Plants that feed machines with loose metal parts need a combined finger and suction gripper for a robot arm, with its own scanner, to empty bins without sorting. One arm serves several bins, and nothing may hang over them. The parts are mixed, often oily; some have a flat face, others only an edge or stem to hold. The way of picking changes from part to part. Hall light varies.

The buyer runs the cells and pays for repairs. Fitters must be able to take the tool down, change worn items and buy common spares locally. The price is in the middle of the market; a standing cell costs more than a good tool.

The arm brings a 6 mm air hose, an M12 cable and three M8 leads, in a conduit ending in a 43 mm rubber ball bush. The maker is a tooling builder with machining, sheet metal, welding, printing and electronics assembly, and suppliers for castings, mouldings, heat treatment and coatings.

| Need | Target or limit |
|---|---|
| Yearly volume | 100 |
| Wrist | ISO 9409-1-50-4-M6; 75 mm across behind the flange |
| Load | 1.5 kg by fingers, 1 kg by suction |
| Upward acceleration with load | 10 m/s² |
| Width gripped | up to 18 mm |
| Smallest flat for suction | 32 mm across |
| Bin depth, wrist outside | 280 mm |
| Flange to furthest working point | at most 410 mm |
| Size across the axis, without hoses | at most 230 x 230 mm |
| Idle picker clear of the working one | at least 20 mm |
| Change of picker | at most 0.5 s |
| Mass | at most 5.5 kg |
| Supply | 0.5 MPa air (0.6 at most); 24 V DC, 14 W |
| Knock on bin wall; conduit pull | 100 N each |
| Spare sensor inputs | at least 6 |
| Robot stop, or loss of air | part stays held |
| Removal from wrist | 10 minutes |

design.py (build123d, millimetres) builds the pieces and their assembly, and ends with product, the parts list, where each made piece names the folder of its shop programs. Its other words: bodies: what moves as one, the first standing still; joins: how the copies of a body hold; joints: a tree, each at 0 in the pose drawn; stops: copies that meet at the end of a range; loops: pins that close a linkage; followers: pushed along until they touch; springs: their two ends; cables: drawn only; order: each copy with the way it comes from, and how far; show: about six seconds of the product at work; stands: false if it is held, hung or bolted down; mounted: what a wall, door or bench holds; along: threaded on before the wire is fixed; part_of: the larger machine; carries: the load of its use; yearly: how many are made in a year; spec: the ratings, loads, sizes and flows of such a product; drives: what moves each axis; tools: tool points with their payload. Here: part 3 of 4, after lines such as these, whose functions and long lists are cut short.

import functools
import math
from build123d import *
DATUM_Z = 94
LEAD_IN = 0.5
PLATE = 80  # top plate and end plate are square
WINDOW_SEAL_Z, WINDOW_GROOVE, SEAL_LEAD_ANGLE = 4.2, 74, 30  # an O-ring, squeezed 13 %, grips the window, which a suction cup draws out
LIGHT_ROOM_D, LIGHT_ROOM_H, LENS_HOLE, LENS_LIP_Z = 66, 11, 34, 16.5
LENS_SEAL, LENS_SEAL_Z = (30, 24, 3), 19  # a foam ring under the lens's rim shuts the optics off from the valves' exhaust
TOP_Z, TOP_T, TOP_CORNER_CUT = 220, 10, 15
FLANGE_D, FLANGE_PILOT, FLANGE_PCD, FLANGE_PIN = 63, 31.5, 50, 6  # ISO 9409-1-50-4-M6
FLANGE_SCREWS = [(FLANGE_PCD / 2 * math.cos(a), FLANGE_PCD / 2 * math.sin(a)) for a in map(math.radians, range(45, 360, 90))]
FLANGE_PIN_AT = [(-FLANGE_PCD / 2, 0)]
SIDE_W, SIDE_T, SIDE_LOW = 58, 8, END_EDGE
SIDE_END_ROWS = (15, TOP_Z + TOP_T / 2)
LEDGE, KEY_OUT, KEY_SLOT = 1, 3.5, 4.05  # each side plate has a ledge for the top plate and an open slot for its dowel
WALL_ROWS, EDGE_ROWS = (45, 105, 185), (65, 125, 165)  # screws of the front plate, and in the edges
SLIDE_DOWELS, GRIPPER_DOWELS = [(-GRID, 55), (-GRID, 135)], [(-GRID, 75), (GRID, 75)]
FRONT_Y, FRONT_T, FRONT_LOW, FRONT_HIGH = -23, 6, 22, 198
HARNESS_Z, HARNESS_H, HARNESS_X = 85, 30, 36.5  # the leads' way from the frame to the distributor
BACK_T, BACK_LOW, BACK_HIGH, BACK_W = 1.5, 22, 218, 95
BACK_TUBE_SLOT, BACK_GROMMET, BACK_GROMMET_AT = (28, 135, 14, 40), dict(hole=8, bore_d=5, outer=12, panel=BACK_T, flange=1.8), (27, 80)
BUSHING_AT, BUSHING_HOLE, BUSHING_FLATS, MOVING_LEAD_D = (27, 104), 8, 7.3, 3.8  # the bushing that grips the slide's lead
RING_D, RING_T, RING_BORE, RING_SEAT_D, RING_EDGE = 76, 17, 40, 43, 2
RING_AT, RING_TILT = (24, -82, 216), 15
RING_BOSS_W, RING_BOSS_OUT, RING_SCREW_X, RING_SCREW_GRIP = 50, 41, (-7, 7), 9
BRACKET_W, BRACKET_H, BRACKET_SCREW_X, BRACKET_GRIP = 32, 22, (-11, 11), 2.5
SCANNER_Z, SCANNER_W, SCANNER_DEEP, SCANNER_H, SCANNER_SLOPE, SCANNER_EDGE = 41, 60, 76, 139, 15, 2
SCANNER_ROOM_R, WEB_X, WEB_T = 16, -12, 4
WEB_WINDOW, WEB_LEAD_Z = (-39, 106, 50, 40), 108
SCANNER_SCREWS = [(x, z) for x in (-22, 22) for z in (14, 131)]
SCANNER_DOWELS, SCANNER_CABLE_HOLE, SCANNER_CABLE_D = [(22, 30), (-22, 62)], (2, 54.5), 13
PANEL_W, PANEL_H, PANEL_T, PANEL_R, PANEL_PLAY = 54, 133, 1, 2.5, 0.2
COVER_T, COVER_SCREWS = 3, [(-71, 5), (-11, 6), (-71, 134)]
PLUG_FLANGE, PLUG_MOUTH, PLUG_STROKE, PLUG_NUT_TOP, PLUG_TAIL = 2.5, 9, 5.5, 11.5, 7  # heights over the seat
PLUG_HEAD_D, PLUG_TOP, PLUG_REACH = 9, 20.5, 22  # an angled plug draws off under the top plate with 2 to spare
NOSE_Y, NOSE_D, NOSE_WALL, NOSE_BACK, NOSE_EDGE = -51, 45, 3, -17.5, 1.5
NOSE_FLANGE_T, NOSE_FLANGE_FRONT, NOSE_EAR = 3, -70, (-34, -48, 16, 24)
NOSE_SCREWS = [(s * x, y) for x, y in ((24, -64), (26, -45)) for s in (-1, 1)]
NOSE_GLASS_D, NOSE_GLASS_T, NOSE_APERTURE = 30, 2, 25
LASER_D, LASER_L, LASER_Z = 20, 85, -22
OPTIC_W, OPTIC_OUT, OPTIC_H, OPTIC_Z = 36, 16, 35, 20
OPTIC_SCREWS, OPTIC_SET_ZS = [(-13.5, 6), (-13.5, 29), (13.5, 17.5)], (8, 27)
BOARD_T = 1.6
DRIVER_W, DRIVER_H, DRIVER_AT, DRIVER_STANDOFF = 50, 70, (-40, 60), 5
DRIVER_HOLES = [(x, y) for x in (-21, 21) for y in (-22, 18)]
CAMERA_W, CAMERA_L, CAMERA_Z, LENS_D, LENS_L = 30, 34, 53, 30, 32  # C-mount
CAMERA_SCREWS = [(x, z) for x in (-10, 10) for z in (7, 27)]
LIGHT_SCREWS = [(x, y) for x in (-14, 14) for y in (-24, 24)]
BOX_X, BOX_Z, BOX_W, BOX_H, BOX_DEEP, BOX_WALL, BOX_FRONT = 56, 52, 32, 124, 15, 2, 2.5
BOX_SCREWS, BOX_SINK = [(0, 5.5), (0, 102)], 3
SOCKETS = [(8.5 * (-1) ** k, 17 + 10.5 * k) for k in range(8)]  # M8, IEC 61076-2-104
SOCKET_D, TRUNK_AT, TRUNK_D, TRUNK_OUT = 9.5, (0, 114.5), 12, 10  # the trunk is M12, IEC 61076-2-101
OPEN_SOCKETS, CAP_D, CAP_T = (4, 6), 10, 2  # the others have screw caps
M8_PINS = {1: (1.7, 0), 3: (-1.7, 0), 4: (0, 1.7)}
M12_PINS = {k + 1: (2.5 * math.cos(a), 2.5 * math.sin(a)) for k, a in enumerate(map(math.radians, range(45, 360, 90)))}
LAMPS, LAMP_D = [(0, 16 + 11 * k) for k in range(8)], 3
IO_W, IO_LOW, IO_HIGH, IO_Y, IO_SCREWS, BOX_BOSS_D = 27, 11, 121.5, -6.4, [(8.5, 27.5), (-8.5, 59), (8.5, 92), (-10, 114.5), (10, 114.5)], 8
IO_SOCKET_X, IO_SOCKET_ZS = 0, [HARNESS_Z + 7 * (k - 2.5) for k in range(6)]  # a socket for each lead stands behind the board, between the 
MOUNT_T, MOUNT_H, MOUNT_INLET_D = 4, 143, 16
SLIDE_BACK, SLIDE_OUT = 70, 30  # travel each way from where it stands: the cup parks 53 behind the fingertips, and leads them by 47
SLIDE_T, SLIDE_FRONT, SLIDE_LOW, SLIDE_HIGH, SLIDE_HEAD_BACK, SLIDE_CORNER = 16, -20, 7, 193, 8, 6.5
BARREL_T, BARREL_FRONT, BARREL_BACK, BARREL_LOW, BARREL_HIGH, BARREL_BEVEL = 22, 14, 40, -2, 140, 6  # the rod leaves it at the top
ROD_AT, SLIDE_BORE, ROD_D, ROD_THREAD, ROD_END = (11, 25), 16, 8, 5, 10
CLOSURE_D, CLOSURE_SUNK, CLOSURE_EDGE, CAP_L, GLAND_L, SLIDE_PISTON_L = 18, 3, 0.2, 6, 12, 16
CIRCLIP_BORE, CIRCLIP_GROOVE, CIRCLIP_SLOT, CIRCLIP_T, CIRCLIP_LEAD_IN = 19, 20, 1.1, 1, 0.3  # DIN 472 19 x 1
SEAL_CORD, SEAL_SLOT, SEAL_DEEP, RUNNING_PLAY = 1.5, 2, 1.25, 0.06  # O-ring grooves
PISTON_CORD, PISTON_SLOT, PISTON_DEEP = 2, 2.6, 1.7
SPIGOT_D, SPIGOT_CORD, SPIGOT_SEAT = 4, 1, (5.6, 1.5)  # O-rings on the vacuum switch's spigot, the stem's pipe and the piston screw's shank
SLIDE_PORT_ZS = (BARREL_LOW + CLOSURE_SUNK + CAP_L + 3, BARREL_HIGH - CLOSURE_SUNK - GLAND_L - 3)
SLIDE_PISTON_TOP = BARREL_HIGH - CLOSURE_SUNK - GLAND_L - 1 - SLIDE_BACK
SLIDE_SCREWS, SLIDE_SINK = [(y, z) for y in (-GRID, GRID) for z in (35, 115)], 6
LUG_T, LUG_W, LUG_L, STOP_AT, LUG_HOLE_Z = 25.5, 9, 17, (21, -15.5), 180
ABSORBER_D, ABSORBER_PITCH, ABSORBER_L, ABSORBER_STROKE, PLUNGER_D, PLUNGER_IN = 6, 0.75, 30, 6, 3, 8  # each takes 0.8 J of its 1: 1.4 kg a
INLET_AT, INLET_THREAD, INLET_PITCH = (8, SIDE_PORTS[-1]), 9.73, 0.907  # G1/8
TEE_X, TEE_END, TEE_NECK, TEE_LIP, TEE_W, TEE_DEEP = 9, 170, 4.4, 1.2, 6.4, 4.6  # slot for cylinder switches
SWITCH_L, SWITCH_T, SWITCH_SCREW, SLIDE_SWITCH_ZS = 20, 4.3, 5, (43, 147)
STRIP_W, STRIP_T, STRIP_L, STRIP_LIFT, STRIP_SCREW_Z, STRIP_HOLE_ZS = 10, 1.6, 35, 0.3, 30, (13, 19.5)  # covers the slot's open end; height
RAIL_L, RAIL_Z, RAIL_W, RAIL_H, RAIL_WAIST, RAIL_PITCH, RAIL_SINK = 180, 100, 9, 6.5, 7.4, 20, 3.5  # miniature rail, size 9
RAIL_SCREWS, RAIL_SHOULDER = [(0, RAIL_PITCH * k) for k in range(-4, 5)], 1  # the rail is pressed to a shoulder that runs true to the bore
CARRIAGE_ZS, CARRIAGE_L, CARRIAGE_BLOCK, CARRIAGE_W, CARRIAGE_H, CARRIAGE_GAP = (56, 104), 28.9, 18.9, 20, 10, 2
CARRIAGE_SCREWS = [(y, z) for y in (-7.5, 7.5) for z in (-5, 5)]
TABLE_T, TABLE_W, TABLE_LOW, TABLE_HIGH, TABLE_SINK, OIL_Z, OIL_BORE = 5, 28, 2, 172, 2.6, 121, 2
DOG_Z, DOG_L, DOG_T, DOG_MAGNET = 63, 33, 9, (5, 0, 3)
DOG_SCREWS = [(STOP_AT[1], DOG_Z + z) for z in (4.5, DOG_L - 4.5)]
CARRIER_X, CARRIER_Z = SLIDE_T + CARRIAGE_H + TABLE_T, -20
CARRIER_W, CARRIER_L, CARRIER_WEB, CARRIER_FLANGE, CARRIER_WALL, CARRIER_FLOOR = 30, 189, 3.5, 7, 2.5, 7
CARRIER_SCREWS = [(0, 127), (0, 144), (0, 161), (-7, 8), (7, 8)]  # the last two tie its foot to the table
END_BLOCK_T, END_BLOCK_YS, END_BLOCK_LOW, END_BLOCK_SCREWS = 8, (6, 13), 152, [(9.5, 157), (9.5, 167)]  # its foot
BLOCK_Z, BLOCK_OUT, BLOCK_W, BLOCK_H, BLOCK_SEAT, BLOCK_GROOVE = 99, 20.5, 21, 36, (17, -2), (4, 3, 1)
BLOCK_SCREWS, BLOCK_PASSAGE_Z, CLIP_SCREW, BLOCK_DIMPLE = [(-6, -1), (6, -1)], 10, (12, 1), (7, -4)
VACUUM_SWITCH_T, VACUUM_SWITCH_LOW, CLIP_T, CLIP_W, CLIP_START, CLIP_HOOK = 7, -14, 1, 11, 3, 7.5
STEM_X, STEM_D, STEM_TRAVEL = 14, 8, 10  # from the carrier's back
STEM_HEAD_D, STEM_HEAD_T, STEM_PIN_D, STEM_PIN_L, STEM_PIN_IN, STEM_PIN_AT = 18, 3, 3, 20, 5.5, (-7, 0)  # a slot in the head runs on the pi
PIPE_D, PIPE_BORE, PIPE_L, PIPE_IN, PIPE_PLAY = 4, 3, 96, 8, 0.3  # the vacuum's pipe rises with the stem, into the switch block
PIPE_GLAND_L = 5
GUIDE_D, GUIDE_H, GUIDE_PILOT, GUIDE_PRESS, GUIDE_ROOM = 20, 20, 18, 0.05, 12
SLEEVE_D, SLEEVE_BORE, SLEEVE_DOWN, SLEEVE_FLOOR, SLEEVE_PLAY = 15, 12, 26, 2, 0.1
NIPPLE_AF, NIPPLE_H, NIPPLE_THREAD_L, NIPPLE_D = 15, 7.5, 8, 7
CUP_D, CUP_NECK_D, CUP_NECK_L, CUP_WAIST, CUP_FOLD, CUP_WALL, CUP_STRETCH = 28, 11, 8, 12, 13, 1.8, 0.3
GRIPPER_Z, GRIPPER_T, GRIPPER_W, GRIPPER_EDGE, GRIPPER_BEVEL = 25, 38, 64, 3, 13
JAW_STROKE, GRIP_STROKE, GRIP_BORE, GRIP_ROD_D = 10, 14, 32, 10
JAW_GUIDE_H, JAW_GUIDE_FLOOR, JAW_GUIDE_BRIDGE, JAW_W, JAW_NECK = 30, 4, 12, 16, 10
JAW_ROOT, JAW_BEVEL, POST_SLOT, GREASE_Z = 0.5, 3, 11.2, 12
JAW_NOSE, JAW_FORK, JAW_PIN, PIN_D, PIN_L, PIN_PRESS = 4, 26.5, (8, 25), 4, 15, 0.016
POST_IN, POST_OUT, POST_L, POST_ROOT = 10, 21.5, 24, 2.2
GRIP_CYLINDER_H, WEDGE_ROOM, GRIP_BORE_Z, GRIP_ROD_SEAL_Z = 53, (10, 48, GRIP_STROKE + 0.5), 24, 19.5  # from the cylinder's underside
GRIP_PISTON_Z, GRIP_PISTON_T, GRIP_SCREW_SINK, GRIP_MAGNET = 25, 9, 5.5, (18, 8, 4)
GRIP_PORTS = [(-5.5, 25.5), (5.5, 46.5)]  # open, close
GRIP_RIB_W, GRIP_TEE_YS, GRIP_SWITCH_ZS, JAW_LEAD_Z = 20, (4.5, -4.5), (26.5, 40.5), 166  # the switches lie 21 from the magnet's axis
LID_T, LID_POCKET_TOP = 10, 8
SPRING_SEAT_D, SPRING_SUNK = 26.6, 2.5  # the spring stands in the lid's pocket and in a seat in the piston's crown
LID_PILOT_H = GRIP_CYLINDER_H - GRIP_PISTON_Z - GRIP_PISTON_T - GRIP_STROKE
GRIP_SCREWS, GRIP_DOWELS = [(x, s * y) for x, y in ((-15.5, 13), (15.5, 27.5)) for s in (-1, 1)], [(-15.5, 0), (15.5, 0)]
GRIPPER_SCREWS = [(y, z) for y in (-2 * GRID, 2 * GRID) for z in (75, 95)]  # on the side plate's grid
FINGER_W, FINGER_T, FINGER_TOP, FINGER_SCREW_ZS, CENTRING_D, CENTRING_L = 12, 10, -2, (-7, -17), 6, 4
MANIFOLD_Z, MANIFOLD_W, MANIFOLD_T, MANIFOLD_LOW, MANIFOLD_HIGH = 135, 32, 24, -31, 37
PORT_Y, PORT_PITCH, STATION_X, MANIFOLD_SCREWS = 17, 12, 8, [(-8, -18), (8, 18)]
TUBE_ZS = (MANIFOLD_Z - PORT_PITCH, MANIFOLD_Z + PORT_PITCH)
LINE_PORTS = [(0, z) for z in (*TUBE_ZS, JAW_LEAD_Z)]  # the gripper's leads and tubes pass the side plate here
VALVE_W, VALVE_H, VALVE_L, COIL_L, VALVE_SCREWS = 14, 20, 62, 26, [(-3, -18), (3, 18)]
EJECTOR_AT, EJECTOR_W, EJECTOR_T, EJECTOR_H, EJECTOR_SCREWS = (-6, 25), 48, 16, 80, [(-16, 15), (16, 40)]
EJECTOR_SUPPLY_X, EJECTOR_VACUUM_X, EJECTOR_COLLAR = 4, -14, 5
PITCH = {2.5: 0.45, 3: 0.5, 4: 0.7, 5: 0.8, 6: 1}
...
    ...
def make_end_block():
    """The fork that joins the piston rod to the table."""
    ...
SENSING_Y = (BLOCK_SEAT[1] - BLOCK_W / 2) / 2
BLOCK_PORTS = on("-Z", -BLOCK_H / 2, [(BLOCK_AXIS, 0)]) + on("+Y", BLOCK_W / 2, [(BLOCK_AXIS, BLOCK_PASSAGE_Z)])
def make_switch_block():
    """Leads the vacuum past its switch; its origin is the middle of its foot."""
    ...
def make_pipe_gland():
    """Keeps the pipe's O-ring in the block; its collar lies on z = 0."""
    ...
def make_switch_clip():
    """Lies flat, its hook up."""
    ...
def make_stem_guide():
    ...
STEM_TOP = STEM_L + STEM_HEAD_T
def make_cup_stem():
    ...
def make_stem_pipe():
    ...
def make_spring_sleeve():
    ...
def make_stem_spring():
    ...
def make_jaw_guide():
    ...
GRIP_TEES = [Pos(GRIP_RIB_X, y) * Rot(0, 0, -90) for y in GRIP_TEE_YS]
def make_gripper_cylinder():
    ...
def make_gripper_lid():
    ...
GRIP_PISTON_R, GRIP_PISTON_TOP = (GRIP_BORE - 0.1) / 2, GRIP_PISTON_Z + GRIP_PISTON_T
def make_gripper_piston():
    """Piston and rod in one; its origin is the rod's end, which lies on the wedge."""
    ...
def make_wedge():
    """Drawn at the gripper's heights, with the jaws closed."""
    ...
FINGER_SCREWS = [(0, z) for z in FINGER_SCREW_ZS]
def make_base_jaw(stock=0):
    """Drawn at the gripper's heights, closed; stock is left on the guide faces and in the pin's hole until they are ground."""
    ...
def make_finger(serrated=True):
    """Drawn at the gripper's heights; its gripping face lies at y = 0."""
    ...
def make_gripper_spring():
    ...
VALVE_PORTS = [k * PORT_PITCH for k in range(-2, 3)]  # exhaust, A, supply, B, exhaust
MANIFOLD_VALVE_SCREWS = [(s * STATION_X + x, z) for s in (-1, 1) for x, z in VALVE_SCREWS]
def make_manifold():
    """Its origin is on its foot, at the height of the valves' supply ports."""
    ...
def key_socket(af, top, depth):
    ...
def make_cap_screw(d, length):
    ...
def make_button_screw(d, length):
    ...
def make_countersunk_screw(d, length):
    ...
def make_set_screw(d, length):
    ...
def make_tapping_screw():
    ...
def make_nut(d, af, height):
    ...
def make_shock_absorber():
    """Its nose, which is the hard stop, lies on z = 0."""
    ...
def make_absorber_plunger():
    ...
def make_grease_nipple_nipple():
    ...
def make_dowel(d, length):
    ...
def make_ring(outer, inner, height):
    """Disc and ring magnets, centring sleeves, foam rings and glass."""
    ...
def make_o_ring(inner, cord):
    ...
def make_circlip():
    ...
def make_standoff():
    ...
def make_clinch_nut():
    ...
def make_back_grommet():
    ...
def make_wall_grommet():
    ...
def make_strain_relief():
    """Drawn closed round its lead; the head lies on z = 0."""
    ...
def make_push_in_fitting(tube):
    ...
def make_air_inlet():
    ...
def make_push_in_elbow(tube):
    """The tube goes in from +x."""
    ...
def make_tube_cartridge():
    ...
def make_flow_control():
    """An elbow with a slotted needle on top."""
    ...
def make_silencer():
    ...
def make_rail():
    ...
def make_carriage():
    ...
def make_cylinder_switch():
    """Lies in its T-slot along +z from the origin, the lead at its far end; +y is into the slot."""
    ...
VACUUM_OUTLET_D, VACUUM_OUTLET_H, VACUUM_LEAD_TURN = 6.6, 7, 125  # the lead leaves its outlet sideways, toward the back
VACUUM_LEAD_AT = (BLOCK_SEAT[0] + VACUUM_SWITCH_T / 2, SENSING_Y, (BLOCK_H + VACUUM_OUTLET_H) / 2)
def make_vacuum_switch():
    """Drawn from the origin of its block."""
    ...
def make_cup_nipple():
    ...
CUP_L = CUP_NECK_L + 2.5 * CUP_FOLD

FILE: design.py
@piece
def make_bellows_cup():
    r, waist, post = CUP_D / 2, CUP_WAIST / 2, (NIPPLE_D - CUP_STRETCH) / 2
    folds = [((r + 0.7, waist - 0.5)[k % 2], -CUP_NECK_L - (k + 1) * CUP_FOLD / 2) for k in range(4)]
    outside = [(CUP_NECK_D / 2, 0), (CUP_NECK_D / 2, -CUP_NECK_L, 1.5), *((*p, 1) for p in folds), (r, 0.7 - CUP_L), (r, -CUP_L)]
    inside = [(r - 1.2, -CUP_L), *((a - CUP_WALL - 0.6 * (a > waist), z) for a, z in reversed(folds)), (post, -CUP_NECK_L - 0.5), (post, -CUP_NECK_L), (post + 0.7, 3 - CUP_NECK_L), (post, 3 - CUP_NECK_L), (post, 0)]
    with BuildPart() as cup:
        revolve(outline(Plane.XZ, outside + inside), Axis.Z)
    return cup.part


@piece
def make_solenoid_valve():
    """Its origin is on its foot, at the supply port; both pilot coils are on top."""
    with BuildPart() as valve:
        Box(VALVE_W, VALVE_H, VALVE_L, align=(Align.CENTER, Align.MIN, Align.CENTER))
        with Locations((0, 1, VALVE_L / 2)):
            Box(VALVE_W - 1, VALVE_H - 2, COIL_L, align=(Align.CENTER, Align.MIN, Align.MIN))
        chamfer(valve.faces().sort_by(Axis.Z)[-1].edges(), 1)
        drilled(on("+Y", VALVE_H, VALVE_SCREWS), CLEAR[2.5], VALVE_H, seat=(4.8, 1))
        drilled(on("-Y", 0, [(0, z) for z in VALVE_PORTS]), 3, 4)
    return valve.part


@piece
def make_ejector():
    """Its origin is the middle of the lower edge of its back; the ports are on top, the silencer's slots below."""
    with BuildPart() as ejector:
        Box(EJECTOR_W, EJECTOR_T, EJECTOR_H, align=(Align.CENTER, Align.MIN, Align.MIN))
        chamfer(ejector.faces().sort_by(Axis.Y)[-1].edges(), 1)
        ports = [(x, EJECTOR_T / 2) for x in (EJECTOR_SUPPLY_X, EJECTOR_VACUUM_X)]
        with Locations(*on("+Z", EJECTOR_H, ports)):
            Cylinder(4.5, EJECTOR_COLLAR, align=UP)
        drilled(on("+Z", EJECTOR_H + EJECTOR_COLLAR, ports), 4.2, 15)
        with Locations(*[(8, EJECTOR_T, z) for z in range(6, 27, 4)]):
            Box(20, 3, 1.5, mode=Mode.SUBTRACT)
        with Locations(*[(8, EJECTOR_T, z) for z in (54, 67)]):  # supply and release valves
            Box(26, 4, 10)
        with Locations(*on("+Y", EJECTOR_T, [(-12, 50)])):  # release needle
            Cylinder(3, 4, align=UP)
        drilled(on("+Y", EJECTOR_T, EJECTOR_SCREWS), CLEAR[3], EJECTOR_T)
    return ejector.part


CAMERA_PLUG_H = 13


@piece
def make_camera():
    with BuildPart() as camera:
        Box(CAMERA_W, CAMERA_W, CAMERA_L, align=UP)
        chamfer(camera.edges().filter_by(Axis.Z), 1.5)
        with Locations((0, 6, CAMERA_L)):  # angled plug
            Box(14, 16, CAMERA_PLUG_H, align=UP)
        r = LENS_D / 2
        revolve(outline(Plane.XZ, [(0, 0), (r - 2, 0), (r - 2, -4), (r - 0.5, -4), (r - 0.5, -14), (r - 1.5, -14), (r - 1.5, -18), (r - 0.5, -18), (r - 0.5, -LENS_L), (r - 3, -LENS_L), (r - 5, 3 - LENS_L), (0, 2 - LENS_L)]), Axis.Z)
        drilled(on("-Y", -CAMERA_W / 2, CAMERA_SCREWS), 3, 5)
    return camera.part


@piece
def make_laser_module():
    r = (LASER_D - 0.03) / 2
    with BuildPart() as laser:
        revolve(outline(Plane.XZ, [(0, 2), (r - 4, 2), (r - 3, 0), (r - LEAD_IN, 0), (r, LEAD_IN), (r, LASER_L - 6), (r - 1, LASER_L - 5), (3, LASER_L - 5), (2.5, LASER_L), (0, LASER_L)]), Axis.Z)
    return laser.part


PLUG_LOW = PLUG_MOUTH - PLUG_STROKE


@piece
def make_scanner_connector():
    with BuildPart() as connector:
        revolve(outline(Plane.XZ, [(0, -PLUG_TAIL), (4, -PLUG_TAIL), (4, 0), (5, 0), (5, PLUG_FLANGE), (4, PLUG_FLANGE), (4, PLUG_MOUTH), (2.8, PLUG_MOUTH), (2.8, PLUG_FLANGE), (0, PLUG_FLANGE)]), Axis.Z)
        with Locations((0, 5.5, 0.5), (0, -5.5, 0.5)):  # spanner flats
            Box(10, 2, PLUG_FLANGE, align=UP, mode=Mode.SUBTRACT)
    return connector.part


@piece
def make_scanner_plug():
    """Drawn from its connector's seat; the lead leaves toward -x."""
    r, collar = PLUG_HEAD_D / 2, PLUG_MOUTH + 1
    with BuildPart() as plug:
        insert = [(0, PLUG_LOW), (2.7, PLUG_LOW), (2.7, PLUG_MOUTH), (3.9, PLUG_MOUTH), (3.9, collar), (3.2, collar), (3.2, PLUG_NUT_TOP + 0.2)]
        revolve(outline(Plane.XZ, [*insert, (r, PLUG_NUT_TOP + 0.2), (r, PLUG_TOP, 2), (0, PLUG_TOP)]), Axis.Z)
        with Locations(*on("-X", 0, [(0, PLUG_TOP - r)])):
            Cone(r - 0.7, 2.5, PLUG_REACH, align=UP)
    return plug.part


@piece
def make_plug_nut():
    waist = (PLUG_LOW + PLUG_NUT_TOP) / 2
    with BuildPart() as nut:
        outside = [(4, PLUG_LOW), (5, PLUG_LOW), *groove(5, 4.6, waist, 1.2), (5, PLUG_NUT_TOP - 0.5), (4.5, PLUG_NUT_TOP)]
        revolve(outline(Plane.XZ, [*outside, (3.3, PLUG_NUT_TOP), (3.3, PLUG_MOUTH + 1), (4, PLUG_MOUTH + 1)]), Axis.Z)
    return nut.part


SOCKET_L = BOX_DEEP + IO_Y - BOARD_T
M8_TOP, M8_DEEP, M12_TOP, M12_DEEP = SOCKET_L + 1, 6.5, SOCKET_L + TRUNK_OUT, 10


@piece
def make_m8_socket():
    with BuildPart() as socket:
        Cylinder(SOCKET_D / 2, M8_TOP, align=UP)
        chamfer(socket.faces().sort_by(Axis.Z)[-1].edges(), 0.3)
        with Locations((0, 0, M8_TOP)):
            Cylinder(8 / 2, M8_DEEP, align=DOWN, mode=Mode.SUBTRACT)
        Cylinder(5.4 / 2, M8_TOP - 0.5, align=UP)
        with Locations(*[(*spot, M8_TOP) for spot in M8_PINS.values()]):
            Cylinder(1.1 / 2, 5, align=DOWN, mode=Mode.SUBTRACT)
    return socket.part


@piece
def make_socket_cap():
    with BuildPart() as cap:
        revolve(outline(Plane.XZ, [(2.9, -5), (4, -5), (4, 0), (CAP_D / 2, 0), (CAP_D / 2, CAP_T, 1.2), (0, CAP_T), (0, 0), (2.9, 0)]), Axis.Z)
        key_socket(2.5, CAP_T, 1.2)
    return cap.part

@piece
def make_m12_socket():
    """It takes the supply, so it has the pins; a rib keys the plug."""
    with BuildPart() as socket:
        Cylinder(TRUNK_D / 2, M12_TOP, align=UP)
        chamfer(socket.faces().sort_by(Axis.Z)[-1].edges(), LEAD_IN)
        with Locations((0, 0, M12_TOP)):
            Cylinder(8.3 / 2, M12_DEEP, align=DOWN, mode=Mode.SUBTRACT)
        with Locations(*[(*spot, M12_TOP - M12_DEEP) for spot in M12_PINS.values()]):
            Cylinder(1 / 2, 7, align=UP)
        with Locations((0, 4, M12_TOP - M12_DEEP)):
            Cylinder(0.8, M12_DEEP - 1, align=UP)
    return socket.part


@piece
def make_light_pipe():
    with BuildPart() as pipe:
        revolve(outline(Plane.XZ, [(0, -5), (LAMP_D / 2, -5), (LAMP_D / 2, 0), (LAMP_D / 2 + 0.4, 0), (LAMP_D / 2 - 0.4, 0.6), (0, 0.6)]), Axis.Z)
    return pipe.part


# ================================================================ Places
def within(frame, places):
    return [frame * place for place in places]


def aimed(origin, side, toward):
    """Place of an elbow on the face that looks toward side, its mouth turned toward a direction."""
    return Location(Plane(origin=origin, x_dir=toward, z_dir=SIDES[side]))


UPRIGHT, OVER = Rot(90, 0, 0), Rot(0, 180, 0)
TOOL = Pos(0, 0, DATUM_Z)
FRAME_X = PLATE / 2 + SIDE_T
SIDE_PLATES = [TOOL * Rot(0, 0, turn) * Pos(PLATE / 2, 0, 0) for turn in (0, 180)]
FRONT = TOOL * Pos(0, FRONT_Y, 0)
BACK_Y = SIDE_W / 2 + BACK_T
BACK = TOOL * Pos(0, BACK_Y, 0) * UPRIGHT
BRACKET = TOOL * Pos(RING_AT[0], -PLATE / 2, TOP_Z)
RING = BRACKET * RING_ON_BRACKET
SCANNER = FRONT * Pos(0, 0, SCANNER_Z)
OPTIC = SCANNER * Pos(0, NOSE_Y, OPTIC_Z)
DRIVER_X = WEB_X - WEB_T - DRIVER_STANDOFF
DRIVER = SCANNER * Location(Plane(origin=(DRIVER_X, *DRIVER_AT), x_dir=(0, -1, 0), z_dir=(-1, 0, 0)))
BOX_Y = -SIDE_W / 2 - MOUNT_T
BOX = TOOL * Pos(BOX_X, BOX_Y, BOX_Z)
MANIFOLD = FRONT * Pos(0, FRONT_T, MANIFOLD_Z)
EJECTOR = TOOL * Pos(EJECTOR_AT[0], BACK_Y, EJECTOR_AT[1])
SLIDE = TOOL * Pos(FRAME_X, 0, 0)
BORE = SLIDE * Pos(*ROD_AT, 0)
CLOSURES = [BORE * Pos(0, 0, BARREL_LOW + CLOSURE_SUNK), BORE * Pos(0, 0, BARREL_HIGH - CLOSURE_SUNK) * OVER]
RAIL = SLIDE * Pos(SLIDE_T, 0, RAIL_Z)
ROD = BORE * Pos(0, 0, SLIDE_PISTON_TOP)
TABLE = SLIDE * Pos(SLIDE_T + CARRIAGE_H, 0, 0)
ABSORBERS = [SLIDE * Pos(*STOP_AT, DOG_Z - SLIDE_OUT), SLIDE * Pos(*STOP_AT, DOG_Z + DOG_L + SLIDE_BACK) * OVER]
STRIP = SLIDE * Pos(TEE_X, SLIDE_FRONT - STRIP_LIFT, SLIDE_LOW)
SLIDE_SWITCHES = [SLIDE * Pos(TEE_X, SLIDE_FRONT, z) * turn for z, turn in zip(SLIDE_SWITCH_ZS, (Pos(), OVER))]
CARRIER = SLIDE * Pos(CARRIER_X, 0, CARRIER_Z)
BLOCK = SLIDE * Pos(CARRIER_X + CARRIER_WEB, 0, BLOCK_Z)
CLIP = BLOCK * Pos(CLIP_START, -BLOCK_W / 2 - CLIP_T, CLIP_SCREW[1]) * Rot(-90, 0, 0)
STEM = CARRIER * Pos(STEM_X, 0, 0)
STEM_FOOT = STEM * Pos(0, 0, SLEEVE_FLOOR - SLEEVE_DOWN)
CUP = STEM * Pos(0, 0, -SLEEVE_DOWN - NIPPLE_H)
GRIPPER = TOOL * Pos(-FRAME_X - GRIPPER_T / 2, 0, GRIPPER_Z)
CYLINDER = GRIPPER * Pos(0, 0, JAW_GUIDE_H)
LID = CYLINDER * Pos(0, 0, GRIP_CYLINDER_H)
JAWS = [GRIPPER * Rot(0, 0, turn) for turn in (0, 180)]
JAW_SWITCHES = [CYLINDER * slot * Pos(0, 0, z) for slot, z in zip(GRIP_TEES, GRIP_SWITCH_ZS)]
SWITCH_SCREW_AT = on("-Y", TEE_DEEP - 4, [(0, SWITCH_SCREW)])[0]

TUBE_X, TUBE_Y = MANIFOLD_W / 2 + ELBOW[4]["h"], BARREL_BACK + ELBOW[4]["h"]  # the corners of the slide's tubes
SLIDE_ELBOWS = [SLIDE * aimed((ROD_AT[0], BARREL_BACK, z), "+Y", (TUBE_X - FRAME_X - ROD_AT[0], 0, corner - z)) for z, corner in zip(SLIDE_PORT_ZS, TUBE_ZS)]
GRIPPER_ELBOWS = [CYLINDER * aimed((x, GRIPPER_W / 2, z), "+Y", (0, 0, 1)) for x, z in GRIP_PORTS]
MANIFOLD_ELBOWS = [MANIFOLD * aimed((MANIFOLD_W / 2, PORT_Y, z), "+X", (0, 1, 0)) for z in VALVE_PORTS[1:4]]
MANIFOLD_FITTINGS = within(MANIFOLD, on("-X", -MANIFOLD_W / 2, [(PORT_Y, s * PORT_PITCH) for s in (-1, 1)]))
SUPPLY_ELBOW = MANIFOLD * Pos(0, PORT_Y, MANIFOLD_HIGH)
SUPPLY_FITTING = SLIDE * on("-X", 0, [(0, INLET_AT[1])])[0]
INLET = SLIDE * on("-Y", SLIDE_FRONT, [INLET_AT])[0]
PIPE_GLAND, CARTRIDGE = within(BLOCK, BLOCK_PORTS)
IO_BOARD = BOX * Pos(0, IO_Y, 0) * UPRIGHT
CHANNELS = [IO_BOARD * Pos(*spot, BOARD_T) for spot in SOCKETS]
VACUUM_OUTLET = BLOCK * Pos(VACUUM_LEAD_AT) * Rot(0, 0, VACUUM_LEAD_TURN)

if __name__ == "__main__":
    assembly = Compound(children=[
        TOOL * Pos(0, 0, TOP_Z + TOP_T) * make_flange_adapter(),  # Flange adapter-1
        TOOL * Pos(*FLANGE_PIN_AT[0], TOP_Z + 3) * make_dowel(FLANGE_PIN, 24),  # Flange pin-1
        TOOL * Pos(0, 0, TOP_Z) * make_top_plate(),  # Top plate-1
        *[TOOL * place * make_cap_screw(6, 25) for place in on("-Z", TOP_Z + COUNTERBORE[6][1], FLANGE_SCREWS)],  # Flange screw
        *[side * make_side_plate() for side in SIDE_PLATES],  # Side plate
        *[side * place * make_dowel(4, 12) for side in SIDE_PLATES for z, out in zip(SIDE_END_ROWS, (6.5, LEDGE + KEY_OUT)) for place in on("+X", out - 12, [(0, z)])],  # Frame dowel
        *[side * place * make_cap_screw(4, 12) for side in SIDE_PLATES for place in on("+X", SIDE_T - COUNTERBORE[4][1], SIDE_SUNK_SCREWS)],  # Frame screw
        *[side * place * make_cap_screw(4, 16) for side in SIDE_PLATES for place in on("+X", SIDE_T, SIDE_PROUD_SCREWS)],  # Top screw
        FRONT * make_front_plate(),  # Front plate-1
        *[TOOL * place * make_cap_screw(3, 12) for side, s in (("+X", 1), ("-X", -1)) for place in on(side, s * (FRAME_X - COUNTERBORE[3][1]), [(FRONT_Y + FRONT_T / 2, z) for z in WALL_ROWS])],  # Wall screw
        TOOL * make_end_plate(),  # End plate-1
        TOOL * make_camera_window(),  # Camera window-1
        TOOL * Pos(0, 0, WINDOW_SEAL_Z) * make_o_ring(WINDOW_GROOVE - 2 * SEAL_CORD, SEAL_CORD),  # Window seal-1
        TOOL * Pos(0, 0, LENS_SEAL_Z) * make_ring(*LENS_SEAL),  # Lens seal-1
        TOOL * Pos(0, 0, LIGHT_ROOM_H) * Rot(180, 0, 0) * make_ring_light_board(),  # Ring light board-1
        *[TOOL * place * make_button_screw(2.5, 6) for place in on("-Z", LIGHT_ROOM_H - BOARD_T, LIGHT_SCREWS)],  # Ring light screw
        TOOL * Pos(0, 0, CAMERA_Z) * make_camera(),  # Camera-1
        *[FRONT * place * make_cap_screw(3, 8) for place in on("-Y", COUNTERBORE[3][1], shifted(CAMERA_SCREWS, 0, CAMERA_Z))],  # Camera screw
        BACK * make_back_plate(),  # Back plate-1
        *[TOOL * place * make_button_screw(3, 8) for place in on("+Y", BACK_Y, BACK_SCREWS)],  # Back plate screw
        *[BACK * Pos(*spot, BACK_T) * make_clinch_nut() for spot in shifted(EJECTOR_SCREWS, *EJECTOR_AT)],  # Clinch nut
        BACK * Pos(*BACK_GROMMET_AT) * make_back_grommet(),  # Back grommet-1
        BACK * Pos(*BUSHING_AT) * OVER * make_strain_relief(),  # Strain relief-1
        FRONT * on("-Y", FRONT_T, shifted([SCANNER_CABLE_HOLE], 0, SCANNER_Z))[0] * make_wall_grommet(),  # Scanner grommet-1
        *[SIDE_PLATES[1] * place * make_wall_grommet() for place in on("+X", 0, LINE_PORTS)],  # Side grommet
        BRACKET * make_ring_bracket(),  # Ring bracket-1
        *[BRACKET * place * make_button_screw(4, 8) for place in on("-Y", -BRACKET_GRIP, BRACKET_SCREWS)],  # Bracket screw
        RING * make_conduit_ring(),  # Conduit ring-1
        *[RING * place * make_cap_screw(4, 16) for place in on("-Y", RING_D / 2 - RING_SCREW_GRIP, RING_SCREWS)],  # Ring screw

        SCANNER * make_scanner_housing(),  # Scanner housing-1
        *[SCANNER * place * make_dowel(4, 12) for place in on("+Y", -6, SCANNER_DOWELS)],  # Scanner dowel
        *[SCANNER * place * make_cap_screw(4, 12) for place in on("+Y", FRONT_T, SCANNER_SCREWS)],  # Scanner screw
        SCANNER * Pos(0, PANEL_T / 2 - SCANNER_DEEP, SCANNER_H / 2) * UPRIGHT * make_scanner_panel(),  # Scanner panel-1
        SCANNER * Pos(SCANNER_W / 2, 0, 0) * make_right_scanner_cover(),  # Right scanner cover-1
        SCANNER * Pos(-SCANNER_W / 2, 0, 0) * make_left_scanner_cover(),  # Left scanner cover-1
        *[SCANNER * place * make_button_screw(4, 10) for side, s in (("+X", 1), ("-X", -1)) for place in on(side, s * (SCANNER_W / 2 + COVER_T), COVER_SCREWS)],  # Cover screw
        SCANNER * Pos(0, NOSE_Y, 0) * make_scanner_nose(),  # Scanner nose-1
        *[SCANNER * place * make_button_screw(3, 8) for place in on("-Z", -NOSE_FLANGE_T, NOSE_SCREWS)],  # Nose screw
        SCANNER * Pos(0, NOSE_Y, -SCANNER_Z) * make_ring(NOSE_GLASS_D, 0, NOSE_GLASS_T),  # Projector glass-1
        OPTIC * make_optical_carrier(),  # Optical carrier-1
        *[OPTIC * place * make_button_screw(4, 10) for place in on("-X", WEB_X - WEB_T, OPTIC_SCREWS)],  # Optical carrier screw
        SCANNER * Pos(0, NOSE_Y, LASER_Z) * make_laser_module(),  # Grid laser-1
        *[OPTIC * place * make_set_screw(4, 6) for place in on("+X", LASER_D / 2 + 6, [(0, z) for z in OPTIC_SET_ZS])],  # Laser set screw
        *[SCANNER * place * make_standoff() for place in on("-X", WEB_X - WEB_T, DRIVER_SCREWS)],  # Standoff
        DRIVER * make_projector_board(),  # Projector board-1
        *[DRIVER * Pos(*spot, BOARD_T) * make_button_screw(3, 5) for spot in DRIVER_HOLES],  # Projector board screw
        *[SCANNER * Pos(seat) * make_scanner_connector() for seat in PLUG_SEATS],  # Scanner connector
        *[SCANNER * Pos(seat) * make_scanner_plug() for seat in PLUG_SEATS],  # Scanner plug
        *[SCANNER * Pos(seat) * make_plug_nut() for seat in PLUG_SEATS],  # Plug nut

        BOX * make_distributor_plate(),  # Distributor plate-1
        *[BOX * place * make_countersunk_screw(3, 10) for place in on("-Y", 0, MOUNT_SCREWS)],  # Distributor plate screw
        BOX * make_distributor_housing(),  # Distributor housing-1
        *[BOX * place * make_cap_screw(4, 16) for place in on("-Y", BOX_SINK - BOX_DEEP, BOX_SCREWS)],  # Distributor screw
        IO_BOARD * make_distributor_board(),  # Distributor board-1
        *[BOX * place * make_tapping_screw() for place in on("+Y", IO_Y, IO_SCREWS)],  # Distributor board screw
        *[place * make_m8_socket() for place in CHANNELS],  # Channel socket
        *[place * Pos(0, 0, M8_TOP) * make_socket_cap() for k, place in enumerate(CHANNELS) if k not in OPEN_SOCKETS],  # Socket cap
        IO_BOARD * Pos(*TRUNK_AT, BOARD_T) * make_m12_socket(),  # Trunk socket-1
        *[BOX * place * make_light_pipe() for place in on("-Y", -BOX_DEEP, LAMPS)],  # Light pipe

        MANIFOLD * make_manifold(),  # Manifold-1
        *[FRONT * place * make_countersunk_screw(4, 12) for place in on("-Y", 0, shifted(MANIFOLD_SCREWS, 0, MANIFOLD_Z))],  # Manifold screw
        MANIFOLD * Pos(-STATION_X, MANIFOLD_T, 0) * make_solenoid_valve(),  # Jaw valve-1
        MANIFOLD * Pos(STATION_X, MANIFOLD_T, 0) * make_solenoid_valve(),  # Slide valve-1
        *[MANIFOLD * place * make_cap_screw(2.5, 25) for place in on("+Y", MANIFOLD_T + VALVE_H - 1, MANIFOLD_VALVE_SCREWS)],  # Valve screw
        *[MANIFOLD * place * make_silencer() for side, s in (("+X", 1), ("-X", -1)) for place in on(side, s * MANIFOLD_W / 2, [(PORT_Y, z) for z in VALVE_PORTS[::4]])],  # Silencer
        *[place * make_push_in_fitting(4) for place in MANIFOLD_FITTINGS],  # Manifold fitting
        *[place * make_push_in_elbow(4) for place in MANIFOLD_ELBOWS],  # Manifold elbow
        SUPPLY_ELBOW * make_push_in_elbow(6),  # Supply elbow-1
        EJECTOR * make_ejector(),  # Vacuum ejector-1
        *[EJECTOR * place * make_cap_screw(3, 20) for place in on("+Y", EJECTOR_T, EJECTOR_SCREWS)],  # Ejector screw

        SLIDE * make_slide_body(),  # Slide body-1
        *[SLIDE * place * make_dowel(4, 12) for place in on("-X", 5.5, SLIDE_DOWELS)],  # Slide dowel
        *[SLIDE * place * make_cap_screw(4, 16) for place in on("+X", SLIDE_T - SLIDE_SINK, SLIDE_SCREWS)],  # Slide screw
        CLOSURES[0] * make_slide_cap(),  # Slide cap-1
        CLOSURES[1] * make_rod_gland(),  # Rod gland-1
        *[place * Pos(0, 0, CLOSURE_SEAL_Z) * make_o_ring(15, SEAL_CORD) for place in CLOSURES],  # Closure seal
        *[place * Pos(0, 0, -CIRCLIP_T) * make_circlip() for place in CLOSURES],  # Circlip
        CLOSURES[1] * Pos(0, 0, GLAND_SEAL_Z) * make_o_ring(ROD_D, SEAL_CORD),  # Rod seal-1
        ROD * OVER * make_slide_piston(),  # Slide piston-1
        ROD * Pos(0, 0, -SLIDE_PISTON_L / 2) * make_o_ring(12, PISTON_CORD),  # Slide piston seal-1
        ROD * make_piston_rod(),  # Piston rod-1
        INLET * make_air_inlet(),  # Air inlet-1
        SUPPLY_FITTING * make_push_in_fitting(6),  # Supply fitting-1
        *[place * make_flow_control() for place in SLIDE_ELBOWS],  # Flow control
        *[place * make_cylinder_switch() for place in SLIDE_SWITCHES],  # Slide switch
        *[place * SWITCH_SCREW_AT * make_set_screw(2.5, 4) for place in SLIDE_SWITCHES + JAW_SWITCHES],  # Switch set screw
        STRIP * make_slot_cover(),  # Slot cover-1
        STRIP * on("-Y", -STRIP_T, [(0, STRIP_SCREW_Z)])[0] * make_tapping_screw(),  # Slot cover screw-1
        RAIL * make_rail(),  # Rail-1
        *[RAIL * place * make_cap_screw(3, 8) for place in on("+X", RAIL_H - RAIL_SINK, RAIL_SCREWS)],  # Rail screw
        *[SLIDE * Pos(SLIDE_T, 0, z) * make_carriage() for z in CARRIAGE_ZS],  # Carriage
        TABLE * make_slide_table(),  # Slide table-1
        *[TABLE * place * make_button_screw(3, 5) for place in on("+X", TABLE_T - TABLE_SINK, TABLE_SCREWS)],  # Table screw
        TABLE * OIL_SCREW_AT[0] * make_button_screw(2.5, 4),  # Oil screw-1
        TABLE * make_table_dog(),  # Table dog-1
        *[TABLE * place * make_countersunk_screw(3, 12) for place in on("+X", TABLE_T, DOG_SCREWS)],  # Dog screw
        TABLE * on("+X", -DOG_T, DOG_MAGNET_AT)[0] * make_ring(*DOG_MAGNET),  # Dog magnet-1
        *[place * make_shock_absorber() for place in ABSORBERS],  # Shock absorber
        *[place * make_absorber_plunger() for place in ABSORBERS],  # Absorber plunger
        *[SLIDE * place * make_nut(ABSORBER_D, 8, 2) for place in on("-Z", SLIDE_LOW, [STOP_AT]) + on("+Z", SLIDE_HIGH, [STOP_AT])],  # Lock nut
        TABLE * make_end_block(),  # End block-1
        *[TABLE * place * make_countersunk_screw(3, 12) for place in on("+X", TABLE_T, END_BLOCK_SCREWS)],  # End block screw
        CARRIER * make_cup_carrier(),  # Cup carrier-1
        *[CARRIER * place * make_countersunk_screw(4, 8) for place in on("+X", CARRIER_WEB, shifted(CARRIER_SCREWS, 0, -CARRIER_Z))],  # Carrier screw
        BLOCK * make_switch_block(),  # Switch block-1
        *[BLOCK * place * make_countersunk_screw(3, 8) for place in on("-X", -CARRIER_WEB, BLOCK_SCREWS)],  # Switch block screw
        BLOCK * make_vacuum_switch(),  # Vacuum switch-1
        BLOCK * on("+X", BLOCK_SEAT[0] - SPIGOT_SEAT[1] / 2, [(SENSING_Y, BLOCK_PASSAGE_Z)])[0] * make_o_ring(SPIGOT_D, SPIGOT_CORD),  # Spigot seal-1
        CLIP * make_switch_clip(),  # Switch clip-1
        BLOCK * on("-Y", -BLOCK_W / 2 - CLIP_T, [CLIP_SCREW])[0] * make_button_screw(3, 5),  # Clip screw-1
        CARTRIDGE * make_tube_cartridge(),  # Tube cartridge-1
        PIPE_GLAND * make_pipe_gland(),  # Pipe gland-1
        PIPE_GLAND * Pos(0, 0, -PIPE_GLAND_L - SPIGOT_SEAT[1] / 2) * make_o_ring(PIPE_D, SPIGOT_CORD),  # Pipe seal-1
        STEM * make_stem_guide(),  # Stem guide-1
        STEM_FOOT * make_cup_stem(),  # Cup stem-1
        STEM * Pos(*STEM_PIN_AT, GUIDE_H - STEM_PIN_IN) * make_dowel(STEM_PIN_D, STEM_PIN_L),  # Stem pin-1
        STEM_FOOT * Pos(0, 0, STEM_TOP - PIPE_IN) * make_stem_pipe(),  # Stem pipe-1
        STEM_FOOT * make_stem_spring(),  # Stem spring-1
        STEM * Pos(0, 0, -SLEEVE_DOWN) * make_spring_sleeve(),  # Spring sleeve-1
        STEM * Pos(0, 0, -SLEEVE_DOWN) * make_cup_nipple(),  # Cup nipple-1
        CUP * make_bellows_cup(),  # Bellows cup-1

        GRIPPER * make_jaw_guide(),  # Jaw guide-1
        CYLINDER * make_gripper_cylinder(),  # Gripper cylinder-1
        LID * make_gripper_lid(),  # Gripper lid-1
        *[CYLINDER * Pos(*spot, -5) * make_dowel(3, 10) for spot in GRIP_DOWELS],  # Jaw guide dowel
        *[GRIPPER * place * make_cap_screw(3, 35) for place in on("-Z", 0, GRIP_SCREWS)],  # Jaw guide screw
        GRIPPER * on("-X", -GRIPPER_T / 2, [(0, GREASE_Z)])[0] * make_grease_nipple_nipple(),  # Grease nipple-1
        *[LID * place * make_cap_screw(3, 16) for place in on("+Z", LID_T, GRIP_SCREWS)],  # Lid screw
        LID * Pos(0, 0, -LID_PILOT_H / 2) * make_o_ring(29, SEAL_CORD),  # Lid seal-1
        CYLINDER * Pos(0, 0, GRIP_ROD_SEAL_Z) * make_o_ring(GRIP_ROD_D, SEAL_CORD),  # Gripper rod seal-1
        CYLINDER * make_gripper_piston(),  # Gripper piston-1
        CYLINDER * Pos(0, 0, GRIP_PISTON_Z + GRIP_PISTON_T / 2) * make_o_ring(28, PISTON_CORD),  # Gripper piston seal-1
        CYLINDER * Pos(0, 0, GRIP_PISTON_TOP - GRIP_MAGNET[2]) * make_ring(*GRIP_MAGNET),  # Piston magnet-1
        CYLINDER * Pos(0, 0, GRIP_PISTON_TOP - GRIP_SCREW_SINK) * make_cap_screw(4, 35),  # Piston screw-1
        CYLINDER * Pos(0, 0, GRIP_PISTON_TOP - GRIP_SCREW_SINK - SPIGOT_SEAT[1] / 2) * make_o_ring(SPIGOT_D, SPIGOT_CORD),  # Spigot seal-2
        CYLINDER * Pos(0, 0, GRIP_PISTON_TOP - SPRING_SUNK) * make_gripper_spring(),  # Gripper spring-1
        GRIPPER * make_wedge(),  # Wedge-1
        *[jaw * make_base_jaw() for jaw in JAWS],  # Base jaw
        *[jaw * on("+X", -PIN_L / 2, [JAW_PIN])[0] * make_dowel(PIN_D, PIN_L) for jaw in JAWS],  # Jaw pin
        *[jaw * make_finger() for jaw in JAWS],  # Finger
        *[jaw * place * make_ring(CENTRING_D, 4.2, CENTRING_L) for jaw in JAWS for place in on("+Y", POST_OUT - CENTRING_L / 2, FINGER_SCREWS)],  # Centring sleeve
        *[jaw * place * make_cap_screw(4, 16) for jaw in JAWS for place in on("+Y", POST_OUT + FINGER_T - COUNTERBORE[4][1], FINGER_SCREWS)],  # Finger screw

        *[place * make_push_in_elbow(4) for place in GRIPPER_ELBOWS],  # Gripper elbow
        *[place * make_cylinder_switch() for place in JAW_SWITCHES],  # Jaw switch
        *[TOOL * place * make_dowel(4, 12) for place in on("+X", -FRAME_X - 5.5, GRIPPER_DOWELS)],  # Gripper dowel
        *[TOOL * place * make_cap_screw(4, 40) for place in on("-X", COUNTERBORE[4][1] - FRAME_X - GRIPPER_T, GRIPPER_SCREWS)],  # Gripper screw
    ])


# ================================================================ Product
def at(frame, *point):
    return [round(v, 3) for v in (frame * Pos(*point)).position]


def copies(name, first, last=None):
    """Copies first to last; with one number, all up to it."""
    return [f"{name}-{k}" for k in (range(first, last + 1) if last else range(1, first + 1))]


def put(names, way=None, travel=20, **more):
    step = {"put": [names] if isinstance(names, str) else names}
    return {**step, "from": list(SIDES.get(way, way)), "travel": travel, **more} if way else step


def group(name, first, *steps):
    return {"group": name, "steps": [put(first), *steps]}


def made(folder, material, finish, **more):
    return {"folder": folder, "material": material, "finish": finish, **more}


def bought(name, material, finish, grams, *threads, **more):
    return {"bought": name, "material": material, "finish": finish, "grams": grams, **({"threads": list(threads)} if threads else {}), **more}


def standard(name, finish="blackened steel", **more):
    return {"bought": name, "finish": finish, **more}


def thread(male, d, start, end, pitch=None):
    return {"male": male, "d": d, "pitch": pitch or PITCH[d], "from": list(start), "to": list(end)}


def run(body, corners, radius):
    """Points and directions along a line whose corners are bent to radius."""
    corners = [Vector(c) for c in corners]
    ways = [(b - a).normalized() for a, b in zip(corners, corners[1:])]
    stations = [(corners[0], ways[0])]
    for corner, a, b in zip(corners[1:], ways, ways[1:]):
        cut = radius * math.tan(math.radians(a.get_angle(b)) / 2)
        stations += [(corner - a * cut, a), (corner + b * cut, b)]
    stations.append((corners[-1], ways[-1]))
    return [[body, [round(v, 2) for v in point], [round(v, 3) for v in way]] for point, way in stations]


def tube(d, *corners):
    return {"d": d, "finish": "black plastic", "through": run("frame", corners, BEND * d)}


def lead(*corners, d=2.5):
    return {"d": d, "finish": "black rubber", "through": run("frame", corners, BEND * d)}


def elbow_mouth(place, size, out=0):
    return at(place, ELBOW[size]["reach"] + out, 0, ELBOW[size]["h"])


def fitting_mouth(place, size, out=0):
    return at(place, 0, 0, FITTING[size]["h"] + FITTING[size]["collar"] + out)


def to_distributor(z, socket):
    """The last corners of a lead that leaves the frame at height z for its socket on the distributor board."""
    return [at(TOOL, HARNESS_X, HARNESS_Y, z), at(TOOL, HARNESS_END_X, HARNESS_Y, IO_SOCKET_ZS[socket])]


def to_projector_board(y):
    """The last corners of a lead that passes the scanner's web at y."""
    return [at(SCANNER, DRIVER_LEAD_X, y, WEB_LEAD_Z), at(SCANNER, DRIVER_LEAD_X, y, DRIVER_AT[1] + DRIVER_H / 2 - 2)]


BEND = 3.2  # bend radius of tubes and leads, in diameters
HARNESS_Y, HARNESS_END_X, DRIVER_LEAD_X = BOX_Y + IO_Y + 2.2, BOX_X + IO_SOCKET_X - 2.5, DRIVER_X - BOARD_T - 2
DRIVER_LEAD_YS = dict(light=-24, trigger=-34, supply=-45, laser=-56)
CAMERA_LEAD_X, LIGHT_LEAD_X, WAY_Z = SCANNER_CABLE_HOLE[0] + 1.4, SCANNER_CABLE_HOLE[0] - 2.1, SCANNER_CABLE_HOLE[1]
LOOP_Y = TUBE_Y + 10
COIL_TOP = VALVE_L / 2 + COIL_L
RING_SCREW_WAY = (0, -math.cos(math.radians(RING_TILT)), -math.sin(math.radians(RING_TILT)))
PORT_THREAD = thread(True, 5, (0, 0, 0), (0, 0, -FITTING_THREAD_L))
ALLOY, HARD_ALLOY, SHEET_ALLOY = "aluminium 6061-T6", "aluminium 7075-T6", "aluminium 5052-H32"
BLACK, GRAPHITE, GREY, SILVER, STAINLESS = "#161616 anodised", "#303030 anodised", "#7c7876 anodised", "anodised aluminium", "stainless steel"
RAIL_UNIT = "profile rail with two carriages, miniature 9, standard, 180 long, 1.86 kN each"
ABSORBER_UNIT = "miniature shock absorber M6 x 0.75, stroke 6, 1 J, self-compensating, with return spring and hard stop"
PLUG_UNIT = "M8 angled cable plug, moulded, female, with coupling nut, 24 V 3 A"
PLUNGERS = ("lower plunger", "upper plunger")
CYLINDER_SWITCH = "magnetic cylinder switch for T-slot, PNP, 24 V 10 mA, with lead"

product = {
    "name": "Bin-picking tool unit with finger gripper, suction slide and grid scanner",
    "yearly": 100,
    "part_of": "industrial robot arm",
    "stands": False,
    "carries": [{"on": ["Cup nipple-1"], "newtons": 10}, {"on": ["Finger-1", "Finger-2"], "newtons": 15}],
    "mounted": ["Flange adapter-1", *copies("Flange screw", 4)],
    "pieces": {
        "Flange adapter": made("flange_adapter", ALLOY, BLACK),
        "Top plate": made("top_plate", ALLOY, GRAPHITE),
        "Side plate": made("side_plate", ALLOY, GREY),
        "Front plate": made("front_plate", ALLOY, BLACK),
        "End plate": made("end_plate", ALLOY, SILVER),
        "Back plate": made("back_plate", SHEET_ALLOY, BLACK),
        "Ring bracket": made("ring_bracket", ALLOY, GRAPHITE),
        "Conduit ring": made("conduit_ring", "PA12", "black plastic"),
        "Camera window": made("camera_window", "acrylic", "#200404 plastic"),  # it looks black, but passes red light
        "Ring light board": made("ring_light_board", "FR4", "black"),
        "Scanner housing": made("scanner_housing", ALLOY, BLACK),
        "Scanner panel": made("scanner_panel", SHEET_ALLOY, GRAPHITE),
        "Right scanner cover": made("right_scanner_cover", "PA12", "black plastic"),
        "Left scanner cover": made("left_scanner_cover", "PA12", "black plastic"),
        "Scanner nose": made("scanner_nose", "PA12", "black plastic"),
        "Optical carrier": made("optical_carrier", ALLOY, BLACK),
        "Projector board": made("projector_board", "FR4", "green"),
        "Distributor plate": made("distributor_plate", ALLOY, BLACK),
        "Distributor housing": made("distributor_housing", "PA12", "#242424 plastic"),
        "Distributor board": made("distributor_board", "FR4", "green"),
        "Manifold": made("manifold", ALLOY, SILVER),
        "Slide body": made("slide_body", ALLOY, SILVER, threads=[thread(False, ABSORBER_D, (*STOP_AT, z), (*STOP_AT, z + LUG_L), ABSORBER_PITCH) for z in LUG_ZS]),
        "Slot cover": made("slot_cover", "PA12", "black plastic"),
        "Rod gland": made("rod_gland", "brass C360", "brass"),
        "Slide cap": made("slide_cap", ALLOY, SILVER),
        "Slide piston": made("slide_piston", "brass C360", "brass", threads=[thread(False, ROD_THREAD, (0, 0, 0), (0, 0, ROD_END + 1.2))]),
        "Piston rod": made("piston_rod", "stainless steel 303", STAINLESS, threads=[thread(True, ROD_THREAD, (0, 0, -RELIEF_L), (0, 0, -ROD_END))]),
        "Slide table": made("slide_table", ALLOY, BLACK),
        "Table dog": made("table_dog", HARD_ALLOY, SILVER),
        "Cup carrier": made("cup_carrier", ALLOY, "#9a9896 anodised"),
        "End block": made("end_block", HARD_ALLOY, GRAPHITE),
        "Switch block": made("switch_block", ALLOY, GRAPHITE),
        "Switch clip": made("switch_clip", "stainless steel 304", "blackened steel"),
        "Stem guide": made("stem_guide", "brass C360", "nickel"),
        "Cup stem": made("cup_stem", "stainless steel 303", STAINLESS),
        "Stem pipe": made("stem_pipe", "stainless steel 304", STAINLESS),
        "Pipe gland": made("pipe_gland", ALLOY, BLACK),
        "Spring sleeve": made("spring_sleeve", "acetal (POM)", "black plastic"),
        "Stem spring": made("stem_spring", "stainless steel 304", STAINLESS),
        "Jaw guide": made("jaw_guide", HARD_ALLOY, GRAPHITE),
        "Gripper cylinder": made("gripper_cylinder", HARD_ALLOY, GRAPHITE),
        "Gripper lid": made("gripper_lid", HARD_ALLOY, GRAPHITE),
        "Gripper piston": made("gripper_piston", "brass C360", "brass"),
        "Gripper spring": made("gripper_spring", "spring steel", "steel"),
        "Wedge": made("wedge", "wear steel 450 HB", "steel"),
        "Base jaw": made("base_jaw", "case-hardening steel 16MnCr5", "steel"),
        "Finger": made("finger", "alloy steel 42CrMo4", "nickel"),

        "Camera": bought("industrial camera 30 mm with 8 mm C-mount lens, 24 V 2.5 W", "aluminium", "black paint", 130, *(thread(False, 3, (x, -CAMERA_W / 2, z), (x, 5 - CAMERA_W / 2, z)) for x, z in CAMERA_SCREWS)),
        "Grid laser": bought("laser module 20 x 85 with grid optic, 660 nm, class 2, 5 V 0.6 W", "aluminium", "black paint", 60),
        "Projector glass": bought("red filter glass 30 x 2", "glass", "#302828 glass", 3.5),
        "Scanner connector": bought("M8 panel connector, male, short, 24 V 3 A", "brass", "nickel", 4, thread(True, 8, (0, 0, 0), (0, 0, -PLUG_TAIL), 0.75), thread(True, 8, (0, 0, PLUG_FLANGE), (0, 0, PLUG_MOUTH), 1)),
        "Scanner plug": bought(PLUG_UNIT, "PBT", "black plastic", 2.5),
        "Plug nut": bought(PLUG_UNIT, "brass", "nickel", 2, thread(False, 8, (0, 0, PLUG_LOW), (0, 0, PLUG_MOUTH), 1)),
        "Channel socket": bought("M8 board socket, female, 3 poles, 24 V 3 A", "PA6", "black plastic", 1.5, thread(False, 8, (0, 0, M8_TOP), (0, 0, M8_TOP - M8_DEEP), 1)),
        "Socket cap": bought("screw cap for an M8 socket, with seal", "PA6", "#242424 plastic", 0.3, thread(True, 8, (0, 0, 0), (0, 0, -5), 1)),
        "Trunk socket": bought("M12 board connector, male, A-coded, 4 poles, 24 V 4 A", "PA6", "black plastic", 5),
        "Light pipe": bought("light pipe 3 x 5", "PC", "clear", 0.05),
        "Jaw valve": bought("pneumatic solenoid valve 5/2, stays as last switched, 14 mm, two pilot coils, for a sub-base, with gasket, 24 V DC 1.6 W", "aluminium", "grey paint", 70),
        "Slide valve": bought("pneumatic solenoid valve 5/3, closed centre, 14 mm, two pilot coils, for a sub-base, with gasket, 24 V DC 1.6 W", "aluminium", "grey paint", 70),
        "Vacuum ejector": bought("vacuum ejector, nozzle 0.7 mm, -84 kPa, with normally open supply valve and release valve 24 V DC 1.6 W, check valve, filter and silencer", "PBT", "dark grey plastic", 120),
        "Vacuum switch": bought("vacuum switch 0 to -100 kPa, PNP, 24 V 10 mA, with 4 mm spigot and angled drag-chain lead", "PBT", "black plastic", 8),
        "Slide switch": bought(CYLINDER_SWITCH, "PA6", "#d9722b plastic", 3, thread(False, 2.5, (0, 0, SWITCH_SCREW), (0, SWITCH_T, SWITCH_SCREW))),
        "Jaw switch": bought(CYLINDER_SWITCH, "PA6", "#d9722b plastic", 3, thread(False, 2.5, (0, 0, SWITCH_SCREW), (0, SWITCH_T, SWITCH_SCREW))),
        "Silencer": bought("sintered silencer M5", "brass", "brass", 3, PORT_THREAD),
        "Flow control": bought("one-way flow control elbow M5, 4 mm tube, meter-out, self-locking slotted needle, 10 bar", "PBT", "black plastic", 7, PORT_THREAD),
        "Air inlet": bought("push-in pneumatic fitting G1/8, 6 mm tube, straight, 10 bar", "brass", "nickel", 12, thread(True, INLET_THREAD, (0, 0, 0), (0, 0, -6), INLET_PITCH)),
        "Manifold fitting": bought("push-in pneumatic fitting M5, 4 mm tube, straight, 10 bar", "brass", "nickel", 7.6, PORT_THREAD),
        **{name: bought("push-in pneumatic swivel elbow M5, 4 mm tube, 10 bar", "PBT", "black plastic", 5, PORT_THREAD) for name in ("Manifold elbow", "Gripper elbow")},
        "Supply fitting": bought("push-in pneumatic fitting M5, 6 mm tube, straight, 10 bar", "brass", "nickel", 10, PORT_THREAD),
        "Supply elbow": bought("push-in pneumatic swivel elbow M5, 6 mm tube, 10 bar", "PBT", "black plastic", 7, PORT_THREAD),
        "Tube cartridge": bought("press-in pneumatic cartridge 8 mm, barbed, with O-ring, 4 mm tube", "brass", "black plastic", 2),
        "Cup nipple": bought("suction cup nipple M5, 15 across flats", "brass", "nickel", 13, thread(True, 5, (0, 0, 0), (0, 0, NIPPLE_THREAD_L))),
        "Bellows cup": bought("bellows suction cup 28 mm, 2.5 folds, 22 N at -60 kPa", "rubber NBR", "#0f3a9e rubber", 6),
        "Rail": bought(RAIL_UNIT, "bearing steel", "blackened steel", 68),
        "Carriage": bought(RAIL_UNIT, "bearing steel", "blackened steel", 16, *(thread(False, 3, (CARRIAGE_H, y, z), (CARRIAGE_H - 3, y, z)) for y, z in CARRIAGE_SCREWS)),
        "Circlip": bought("bore circlip DIN 472 19 x 1, groove 20 x 1.1", "spring steel", "blackened spring steel", 0.8, flexible=True),
        "Back grommet": bought("rubber grommet for an 8 mm hole, 8 x 5, 1.5 mm panel", "rubber", "black rubber", 0.5, flexible=True),
        **{name: bought("rubber grommet for a 12 mm hole, 12 x 8, 1.5 mm panel", "rubber", "black rubber", 0.9, flexible=True) for name in ("Scanner grommet", "Side grommet")},
        "Strain relief": bought("strain relief bushing, hole 8 x 7.3, round cord 3.8", "PA6", "black plastic", 0.5),
        "Shock absorber": bought(ABSORBER_UNIT, "steel", "blackened steel", 4, thread(True, ABSORBER_D, (0, 0, -2), (0, 0, -ABSORBER_L), ABSORBER_PITCH)),
        "Absorber plunger": bought(ABSORBER_UNIT, "hardened steel", "blackened steel", 0.7),
        "Lock nut": bought("lock nut M6 x 0.75, 8 across flats, for a shock absorber", "steel", "blackened steel", 0.4, thread(False, ABSORBER_D, (0, 0, 0), (0, 0, 2), ABSORBER_PITCH)),
        "Grease nipple": bought("grease nipple M6, DIN 71412 A, straight", "zinc steel", "zinc steel", 3.1, thread(True, GREASE_NIPPLE_D, (0, 0, -GREASE_NIPPLE_DEEP), (0, 0, 0))),
        "Lens seal": bought("self-adhesive foam ring 30 x 24 x 3, closed-cell EPDM", "EPDM foam", "black rubber", 0.1),
        "Standoff": bought("male-female hexagon standoff M3 x 5 + 4, 5.5 across flats, brass", "brass", "brass", 1.1, thread(True, 3, (0, 0, 0), (0, 0, -WEB_T)), thread(False, 3, (0, 0, DRIVER_STANDOFF), (0, 0, DRIVER_STANDOFF - 4))),
        "Centring sleeve": bought("centring sleeve 6 x 4.2 x 4, hardened", "steel", "steel", 0.5),
        "Piston magnet": bought("ring magnet 18 x 8 x 4, magnetised along, neodymium", "neodymium", "nickel", 6.1),
        "Dog magnet": standard("MAGNET 5x3", "nickel"),
        **{name: standard(f"ORING {size}", "black rubber", material="rubber NBR") for name, size in (
            ("Closure seal", "15x1.5"), ("Rod seal", "8x1.5"), ("Slide piston seal", "12x2"), ("Gripper piston seal", "28x2"), ("Lid seal", "29x1.5"),
            ("Gripper rod seal", "10x1.5"), ("Spigot seal", "4x1"), ("Pipe seal", "4x1"), ("Window seal", "71x1.5"))},
        "Flange screw": standard("ISO4762 M6x25", hosted=True),
        "Clinch nut": standard("CLINCH M3", "zinc steel"),
